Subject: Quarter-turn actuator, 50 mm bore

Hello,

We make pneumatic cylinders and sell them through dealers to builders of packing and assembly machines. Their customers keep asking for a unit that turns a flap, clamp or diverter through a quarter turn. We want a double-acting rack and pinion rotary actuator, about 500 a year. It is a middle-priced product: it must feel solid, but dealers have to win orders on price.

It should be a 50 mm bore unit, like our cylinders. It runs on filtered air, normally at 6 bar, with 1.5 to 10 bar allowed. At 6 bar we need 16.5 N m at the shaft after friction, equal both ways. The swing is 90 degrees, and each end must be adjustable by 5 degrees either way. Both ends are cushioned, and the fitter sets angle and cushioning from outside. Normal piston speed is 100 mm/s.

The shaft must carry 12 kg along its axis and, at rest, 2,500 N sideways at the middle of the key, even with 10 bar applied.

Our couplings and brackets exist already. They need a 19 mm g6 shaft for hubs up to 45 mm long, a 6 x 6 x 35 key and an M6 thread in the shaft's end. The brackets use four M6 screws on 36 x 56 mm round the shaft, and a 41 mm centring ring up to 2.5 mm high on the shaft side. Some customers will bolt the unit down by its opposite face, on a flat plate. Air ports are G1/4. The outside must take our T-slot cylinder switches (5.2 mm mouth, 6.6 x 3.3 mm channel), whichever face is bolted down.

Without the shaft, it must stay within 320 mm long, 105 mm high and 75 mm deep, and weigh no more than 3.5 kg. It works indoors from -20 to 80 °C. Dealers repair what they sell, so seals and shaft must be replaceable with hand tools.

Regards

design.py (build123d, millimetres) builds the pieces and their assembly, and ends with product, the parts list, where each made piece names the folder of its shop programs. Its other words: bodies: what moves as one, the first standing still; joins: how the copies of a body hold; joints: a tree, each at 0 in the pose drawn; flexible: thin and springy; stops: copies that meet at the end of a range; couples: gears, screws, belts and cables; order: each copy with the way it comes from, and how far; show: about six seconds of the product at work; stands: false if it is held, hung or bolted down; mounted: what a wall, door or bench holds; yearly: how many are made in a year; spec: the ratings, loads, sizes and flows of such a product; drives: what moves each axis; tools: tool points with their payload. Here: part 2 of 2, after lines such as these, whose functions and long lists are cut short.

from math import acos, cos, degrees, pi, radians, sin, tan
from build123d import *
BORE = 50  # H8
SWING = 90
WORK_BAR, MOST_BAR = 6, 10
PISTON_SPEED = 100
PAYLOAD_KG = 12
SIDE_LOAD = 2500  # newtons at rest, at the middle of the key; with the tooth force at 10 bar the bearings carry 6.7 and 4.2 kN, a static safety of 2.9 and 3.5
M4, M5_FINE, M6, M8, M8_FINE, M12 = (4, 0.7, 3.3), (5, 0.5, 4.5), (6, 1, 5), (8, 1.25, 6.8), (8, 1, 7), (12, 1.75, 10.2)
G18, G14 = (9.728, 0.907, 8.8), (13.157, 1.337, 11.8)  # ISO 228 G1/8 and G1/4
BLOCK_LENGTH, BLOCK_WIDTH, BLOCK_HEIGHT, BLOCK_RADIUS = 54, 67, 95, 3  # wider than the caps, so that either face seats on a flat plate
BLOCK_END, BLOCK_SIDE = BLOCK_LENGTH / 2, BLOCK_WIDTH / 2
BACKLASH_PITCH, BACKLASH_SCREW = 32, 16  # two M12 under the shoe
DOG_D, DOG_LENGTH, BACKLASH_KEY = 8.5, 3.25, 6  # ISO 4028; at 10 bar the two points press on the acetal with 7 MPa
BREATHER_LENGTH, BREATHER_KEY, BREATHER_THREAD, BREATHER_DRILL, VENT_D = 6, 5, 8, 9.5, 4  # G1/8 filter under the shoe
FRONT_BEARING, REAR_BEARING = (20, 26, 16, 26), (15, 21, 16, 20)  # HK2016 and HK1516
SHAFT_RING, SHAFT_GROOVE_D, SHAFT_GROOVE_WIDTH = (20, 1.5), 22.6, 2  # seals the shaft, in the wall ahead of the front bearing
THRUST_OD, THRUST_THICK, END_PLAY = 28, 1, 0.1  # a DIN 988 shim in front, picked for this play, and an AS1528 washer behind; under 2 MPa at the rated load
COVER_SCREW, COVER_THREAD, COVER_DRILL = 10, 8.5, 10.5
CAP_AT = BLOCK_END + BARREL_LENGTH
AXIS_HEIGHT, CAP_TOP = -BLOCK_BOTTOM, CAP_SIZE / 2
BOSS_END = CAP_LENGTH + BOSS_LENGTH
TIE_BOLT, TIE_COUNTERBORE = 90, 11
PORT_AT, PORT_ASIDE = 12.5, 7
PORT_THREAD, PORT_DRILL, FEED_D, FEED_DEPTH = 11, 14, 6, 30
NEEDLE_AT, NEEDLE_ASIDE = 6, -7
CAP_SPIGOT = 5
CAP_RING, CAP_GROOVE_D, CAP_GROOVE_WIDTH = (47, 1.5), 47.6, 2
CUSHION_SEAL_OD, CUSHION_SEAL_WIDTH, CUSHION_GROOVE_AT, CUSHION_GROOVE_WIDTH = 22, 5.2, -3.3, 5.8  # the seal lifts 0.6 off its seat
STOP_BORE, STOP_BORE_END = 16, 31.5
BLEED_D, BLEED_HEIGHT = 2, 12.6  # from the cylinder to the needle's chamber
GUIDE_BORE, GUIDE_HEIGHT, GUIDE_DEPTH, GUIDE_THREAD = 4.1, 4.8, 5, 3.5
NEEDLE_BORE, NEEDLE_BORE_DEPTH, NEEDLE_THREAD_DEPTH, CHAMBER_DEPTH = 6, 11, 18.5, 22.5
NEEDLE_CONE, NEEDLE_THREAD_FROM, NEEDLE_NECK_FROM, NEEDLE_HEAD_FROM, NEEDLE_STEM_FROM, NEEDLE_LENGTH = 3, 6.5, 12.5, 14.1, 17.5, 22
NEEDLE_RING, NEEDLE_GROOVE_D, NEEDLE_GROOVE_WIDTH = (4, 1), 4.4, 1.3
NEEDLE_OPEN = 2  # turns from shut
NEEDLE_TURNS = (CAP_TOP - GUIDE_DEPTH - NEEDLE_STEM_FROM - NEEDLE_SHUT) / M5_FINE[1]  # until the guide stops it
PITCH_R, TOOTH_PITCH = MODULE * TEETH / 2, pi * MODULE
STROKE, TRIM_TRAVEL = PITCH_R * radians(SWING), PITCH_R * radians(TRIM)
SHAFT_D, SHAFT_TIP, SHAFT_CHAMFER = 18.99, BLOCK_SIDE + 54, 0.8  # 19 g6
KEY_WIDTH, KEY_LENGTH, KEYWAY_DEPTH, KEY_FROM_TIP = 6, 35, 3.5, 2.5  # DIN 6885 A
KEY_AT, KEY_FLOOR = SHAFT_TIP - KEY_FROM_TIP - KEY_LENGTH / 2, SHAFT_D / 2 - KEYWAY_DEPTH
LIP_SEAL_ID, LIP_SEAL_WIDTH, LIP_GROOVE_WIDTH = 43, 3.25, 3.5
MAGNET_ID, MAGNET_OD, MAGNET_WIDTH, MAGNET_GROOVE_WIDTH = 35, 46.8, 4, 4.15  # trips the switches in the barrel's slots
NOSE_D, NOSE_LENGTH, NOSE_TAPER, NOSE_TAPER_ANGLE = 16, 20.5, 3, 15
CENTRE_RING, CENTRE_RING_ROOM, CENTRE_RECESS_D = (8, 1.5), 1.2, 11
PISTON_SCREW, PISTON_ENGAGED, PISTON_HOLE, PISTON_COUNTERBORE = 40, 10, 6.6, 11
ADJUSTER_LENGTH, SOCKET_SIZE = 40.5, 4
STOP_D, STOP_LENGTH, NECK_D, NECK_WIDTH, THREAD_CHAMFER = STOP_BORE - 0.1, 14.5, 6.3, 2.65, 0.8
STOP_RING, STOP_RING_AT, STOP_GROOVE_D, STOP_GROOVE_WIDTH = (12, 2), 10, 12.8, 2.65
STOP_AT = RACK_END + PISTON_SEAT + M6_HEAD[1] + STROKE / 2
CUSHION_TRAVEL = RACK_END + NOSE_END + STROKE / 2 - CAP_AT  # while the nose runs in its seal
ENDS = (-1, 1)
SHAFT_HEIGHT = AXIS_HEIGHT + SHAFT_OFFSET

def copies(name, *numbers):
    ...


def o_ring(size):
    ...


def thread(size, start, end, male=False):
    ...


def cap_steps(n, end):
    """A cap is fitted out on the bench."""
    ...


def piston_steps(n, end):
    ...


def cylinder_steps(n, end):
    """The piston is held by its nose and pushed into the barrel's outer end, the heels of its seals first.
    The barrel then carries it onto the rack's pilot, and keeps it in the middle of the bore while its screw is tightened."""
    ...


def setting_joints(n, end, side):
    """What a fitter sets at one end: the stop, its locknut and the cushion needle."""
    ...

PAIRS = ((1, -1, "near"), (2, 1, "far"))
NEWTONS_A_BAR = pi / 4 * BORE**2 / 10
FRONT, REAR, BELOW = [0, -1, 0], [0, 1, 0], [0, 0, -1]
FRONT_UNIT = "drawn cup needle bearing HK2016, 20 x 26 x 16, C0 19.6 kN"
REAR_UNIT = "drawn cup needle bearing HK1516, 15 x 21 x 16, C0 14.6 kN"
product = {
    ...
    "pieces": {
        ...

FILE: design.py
        "Barrel": {"folder": "barrel", "material": "aluminium 6063-T6", "finish": "bright anodised aluminium"},
        "End cap": {"folder": "end_cap", "material": "aluminium 6061-T6", "finish": "#1f5cab anodised aluminium",
                    "threads": [thread(M8, [0, 0, STOP_BORE_END], [0, 0, BOSS_END]),
                                thread(M8_FINE, [NEEDLE_ASIDE, CAP_TOP, NEEDLE_AT], [NEEDLE_ASIDE, CAP_TOP - GUIDE_THREAD, NEEDLE_AT]),
                                thread(M5_FINE, [NEEDLE_ASIDE, CAP_TOP - NEEDLE_BORE_DEPTH, NEEDLE_AT], [NEEDLE_ASIDE, CAP_TOP - NEEDLE_THREAD_DEPTH, NEEDLE_AT]),
                                thread(G14, [PORT_ASIDE, CAP_TOP, PORT_AT], [PORT_ASIDE, CAP_TOP - PORT_THREAD, PORT_AT])]},
        "Pinion shaft": {"folder": "pinion_shaft", "material": "case-hardening steel 16MnCr5", "finish": "bright steel"},
        "Rack": {"folder": "rack", "material": "steel C45", "finish": "steel"},
        "Piston": {"folder": "piston", "material": "aluminium 6061-T6", "finish": "aluminium"},
        "Wear ring": {"folder": "wear_ring", "material": "acetal (POM)", "finish": "white plastic", "flexible": True},
        "Guide shoe": {"folder": "guide_shoe", "material": "acetal (POM)", "finish": "white plastic"},
        "Bearing cover": {"folder": "bearing_cover", "material": "aluminium 6061-T6", "finish": "bright anodised aluminium"},
        "Adjuster": {"folder": "adjuster", "material": "steel C45", "finish": "zinc steel",
                     "threads": [thread(M8, [0, 0, STOP_LENGTH + NECK_WIDTH], [0, 0, ADJUSTER_LENGTH], male=True)]},
        "Cushion needle": {"folder": "cushion_needle", "material": "stainless steel 303", "finish": "stainless steel",
                           "threads": [thread(M5_FINE, [0, 0, NEEDLE_THREAD_FROM], [0, 0, NEEDLE_NECK_FROM], male=True)]},
        "Needle guide": {"folder": "needle_guide", "material": "brass C360", "finish": "nickel",
                         "threads": [thread(M8_FINE, [0, 0, GUIDE_DEPTH - GUIDE_THREAD], [0, 0, GUIDE_HEIGHT], male=True)]},
        "Front bearing cup": {"bought": FRONT_UNIT, "material": "case-hardened sheet steel", "finish": "bright steel", "grams": 10.3},
        "Front bearing needles": {"bought": FRONT_UNIT, "material": "bearing steel 100Cr6 needles in a steel cage", "finish": "bright steel", "grams": 8.5},
        "Shaft O-ring": o_ring(SHAFT_RING),
        "Rear bearing cup": {"bought": REAR_UNIT, "material": "case-hardened sheet steel", "finish": "bright steel", "grams": 8.3},
        "Rear bearing needles": {"bought": REAR_UNIT, "material": "bearing steel 100Cr6 needles in a steel cage", "finish": "bright steel", "grams": 6.7},
        "Shim": {"bought": f"shim ring {FRONT_BEARING[0]} x {THRUST_OD} x {THRUST_THICK}, steel, DIN 988", "material": "steel strip, cold rolled", "finish": "steel", "grams": 2.4},
        "Thrust washer": {"bought": f"thrust washer AS1528, {REAR_BEARING[0]} x {THRUST_OD} x {THRUST_THICK}, hardened", "material": "spring steel", "finish": "bright steel", "grams": 3.4},
        "Key": {"bought": f"parallel key DIN6885 A {KEY_WIDTH} x {KEY_WIDTH} x {KEY_LENGTH}, steel C45", "material": "steel C45", "finish": "bright steel", "grams": 9.5},
        "Tie bolt": {"bought": f"ISO4762 M6x{TIE_BOLT}", "finish": "blackened steel"},
        "Piston screw": {"bought": f"ISO4762 M6x{PISTON_SCREW}", "finish": "blackened steel"},
        "Cover screw": {"bought": f"ISO10642 M4x{COVER_SCREW}"},
        "Backlash screw": {"bought": f"hexagon socket set screw with dog point, ISO 4028 M12x{BACKLASH_SCREW}", "material": "steel", "finish": "blackened steel", "grams": 9.5,
                           "threads": [thread(M12, [0, 0, -DOG_LENGTH], [0, 0, -BACKLASH_SCREW], male=True)]},
        "Breather": {"bought": "flush breather plug G1/8, sintered bronze filter, 40 micron", "material": "sintered bronze", "finish": "bronze", "grams": 2.2,
                     "threads": [thread(G18, [0, 0, 0], [0, 0, BREATHER_LENGTH], male=True)]},
        "Locknut": {"bought": "ISO4035 M8", "finish": "zinc steel"},
        "Washer": {"bought": "ISO7089 M8", "finish": "zinc steel"},
        "Piston seal": {"bought": f"pneumatic piston lip seal {BORE} x {LIP_SEAL_ID} x {LIP_SEAL_WIDTH}, NBR u-cup, 16 bar", "material": "rubber NBR", "finish": "black rubber", "grams": 1.6},
        "Cushion seal": {"bought": f"pneumatic cushion seal {NOSE_D} x {CUSHION_SEAL_OD} x {CUSHION_SEAL_WIDTH}, floating, with return-flow grooves, NBR, 16 bar", "material": "rubber NBR", "finish": "black rubber", "grams": 0.9},
        "Magnet ring": {"bought": f"piston magnet ring for {BORE} bore, {MAGNET_OD} x {MAGNET_ID} x {MAGNET_WIDTH}, split, rubber-bonded ferrite, 0.24 T along its axis",
                        "material": "rubber-bonded ferrite", "finish": "dark brown rubber", "grams": 10.9},
        "Cap O-ring": o_ring(CAP_RING),
        "Piston O-ring": o_ring(CENTRE_RING),
        "Adjuster O-ring": o_ring(STOP_RING),
        "Needle O-ring": o_ring(NEEDLE_RING),
    },
    "bodies": {
        "body": ["Gear block-1"],
        "rack": ["Rack-1", *copies("Piston seal", 1, 2, 3, 4), *[copy for name in ("Piston", "Piston screw", "Piston O-ring", "Magnet ring", "Wear ring") for copy in copies(name, 1, 2)]],
        "shaft": ["Pinion shaft-1", "Key-1", "Front bearing needles-1", "Rear bearing needles-1"],
        **{f"{side} adjuster": [f"Adjuster-{n}", f"Adjuster O-ring-{n}"] for n, _, side in PAIRS},
        **{f"{side} locknut": [f"Locknut-{n}"] for n, _, side in PAIRS},
        **{f"{side} needle": [f"Cushion needle-{n}", f"Needle O-ring-{n}"] for n, _, side in PAIRS},
    },
    "joins": [
        ["Key-1", "Pinion shaft-1", "press"],
        ["Front bearing cup-1", "Gear block-1", "press"],
        ["Rear bearing cup-1", "Bearing cover-1", "press"],
        *[[f"Needle guide-{n}", f"End cap-{n}", "glue"] for n in (1, 2)],  # thread locker
        *[[f"Backlash screw-{n}", "Gear block-1", "glue"] for n in (1, 2)],
        *[[f"Piston screw-{n}", "Rack-1", "glue"] for n in (1, 2)],  # thread locker
        *[[f"Cover screw-{n}", "Gear block-1", "glue"] for n in (1, 2)],  # thread locker
        ["Breather-1", "Gear block-1", "glue"],  # thread locker
    ],
    "joints": [
        # both ranges hold for the adjusters as drawn; backed out, each adds its trim
        {"name": "stroke", "type": "slide", "on": "body", "moves": "rack", "at": [0, 0, AXIS_HEIGHT], "axis": [1, 0, 0], "range": [-STROKE / 2, STROKE / 2]},
        {"name": "swing", "type": "hinge", "on": "body", "moves": "shaft", "at": [0, 0, SHAFT_HEIGHT], "axis": FRONT, "range": [-SWING / 2, SWING / 2]},
        *[joint for pair in PAIRS for joint in setting_joints(*pair)],
    ],
    "couples": [{"follows": "swing", "drive": "stroke", "ratio": degrees(1 / PITCH_R), "between": ["Pinion shaft-1", "Rack-1"]}],
    "stops": [
        *[{"joint": "stroke", "at": end * STROKE / 2, "between": [f"Piston screw-{n}", f"Adjuster-{n}"]} for n, end, _ in PAIRS],
        *[{"joint": f"{side} cushion", "at": -360 * NEEDLE_OPEN, "between": [f"Cushion needle-{n}", f"End cap-{n}"]} for n, _, side in PAIRS],
        *[{"joint": f"{side} cushion", "at": 360 * (NEEDLE_TURNS - NEEDLE_OPEN), "between": [f"Cushion needle-{n}", f"Needle guide-{n}"]} for n, _, side in PAIRS],
    ],
    "drives": [{"joint": "stroke", "by": ["Barrel-1", "Piston-1"], "rated": round(WORK_BAR * NEWTONS_A_BAR), "peak": round(MOST_BAR * NEWTONS_A_BAR), "speed": PISTON_SPEED}],
    "tools": [{"on": "Pinion shaft-1", "at": [0, -SHAFT_TIP, SHAFT_HEIGHT], "payload_kg": PAYLOAD_KG}],  # the rated load along the shaft
    "order": [
        *[step for n, end, _ in PAIRS for step in (*cap_steps(n, end), piston_steps(n, end))],
        # grease holds both washers on the shaft
        {"group": "shaft", "steps": [{"put": ["Pinion shaft-1"]}, {"put": ["Shim-1"], "from": FRONT, "travel": 80}, {"put": ["Thrust washer-1"], "from": REAR, "travel": 20}]},
        {"group": "cover", "steps": [{"put": ["Bearing cover-1"]}, {"put": ["Rear bearing cup-1", "Rear bearing needles-1"], "from": FRONT, "travel": 20}]},
        {"put": ["Gear block-1"]},
        {"put": ["Front bearing cup-1", "Front bearing needles-1"], "from": REAR, "travel": 65},
        {"put": ["Shaft O-ring-1"], "from": FRONT, "travel": 10},  # folded to pass the hole, not pushed in straight
        {"put": ["Breather-1"], "from": BELOW, "travel": 10},
        # the first screw stops the shoe and the second locks it; both stay a quarter turn low until the shaft is in
        {"put": ["Backlash screw-1"], "from": BELOW, "travel": 20},
        {"put": ["Guide shoe-1"], "from": [1, 0, 0], "travel": 60},
        {"put": ["Backlash screw-2"], "from": BELOW, "travel": 20},
        {"put": ["Rack-1"], "from": [-1, 0, 0], "travel": 70},
        # a 3 mm setting pin holds the rack at mid-stroke; the sector passes the opening only pointing down, so it meets the right gap
        {"put": ["@shaft"], "from": REAR, "travel": 125},
        # the pin is drawn, and the backlash is set once the cover is on, before the pistons
        {"put": ["@cover"], "from": REAR, "travel": 25},
        {"put": copies("Cover screw", 1, 2), "from": REAR, "travel": 14},
        *[step for n, end, _ in PAIRS for step in cylinder_steps(n, end)],
        {"put": ["Key-1"], "from": [1, 0, 0], "travel": 10},
    ],
    "show": [
        *[step for end in (1, -1, 1, -1) for step in ({"move": {"stroke": end * (STROKE / 2 - CUSHION_TRAVEL)}, "seconds": 0.4, "steady": True}, {"move": {"stroke": end * STROKE / 2}, "seconds": 1})],
        {"move": {"stroke": 0}, "seconds": 0.4},
    ],
    "stands": False,
    "mounted": ["Gear block-1"],
    "spec": {
        "grams": 3070,
        "size": [2 * (STOP_AT + ADJUSTER_LENGTH), SHAFT_TIP + BLOCK_SIDE, BLOCK_HEIGHT],
        "mates": [["End cap-1", "G1/4"], ["End cap-2", "G1/4"], ["Pinion shaft-1", "M6"], ["Gear block-1", "M6"]],
        "work": [{"drive": "stroke", "by": "fluid", "out": "swing", "travel": SWING, "newtons": round(0.7 * WORK_BAR * NEWTONS_A_BAR * PITCH_R), "rated": round(WORK_BAR * NEWTONS_A_BAR)}],
        "loads": [{"joint": "swing", "newton_metres": round(MOST_BAR * NEWTONS_A_BAR * PITCH_R / 1000)}, *[{"in": f"Barrel-{n}", "bar": MOST_BAR} for n in (1, 2)],
                  {"on": "Pinion shaft-1", "newtons": 10 * PAYLOAD_KG, "way": FRONT, "at": [0, -SHAFT_TIP, SHAFT_HEIGHT]},
                  {"on": "Pinion shaft-1", "newtons": SIDE_LOAD, "way": BELOW, "at": [0, -KEY_AT, SHAFT_HEIGHT]}],
        "flows": [{"of": "air", "bar": MOST_BAR, "in": [end * (CAP_AT + PORT_AT), end * PORT_ASIDE, AXIS_HEIGHT + CAP_TOP - 2], "out": [end * (CAP_AT - CAP_SPIGOT - 3), 0, AXIS_HEIGHT + BORE / 3],
                   "open": {"stroke": -end * STROKE / 2}} for end in ENDS]
        + [{"of": "air", "bar": MOST_BAR, "in": [end * (CAP_AT - CAP_SPIGOT + 1), end * NEEDLE_ASIDE, AXIS_HEIGHT + BLEED_HEIGHT], "out": [end * (CAP_AT + PORT_AT), end * PORT_ASIDE, AXIS_HEIGHT + CAP_TOP - 2],
            "open": {"stroke": end * STROKE / 2, f"{side} cushion": 360 * (NEEDLE_TURNS - NEEDLE_OPEN)},
            "shut": {"stroke": end * STROKE / 2, f"{side} cushion": -360 * NEEDLE_OPEN}} for _, end, side in PAIRS],
    },
}
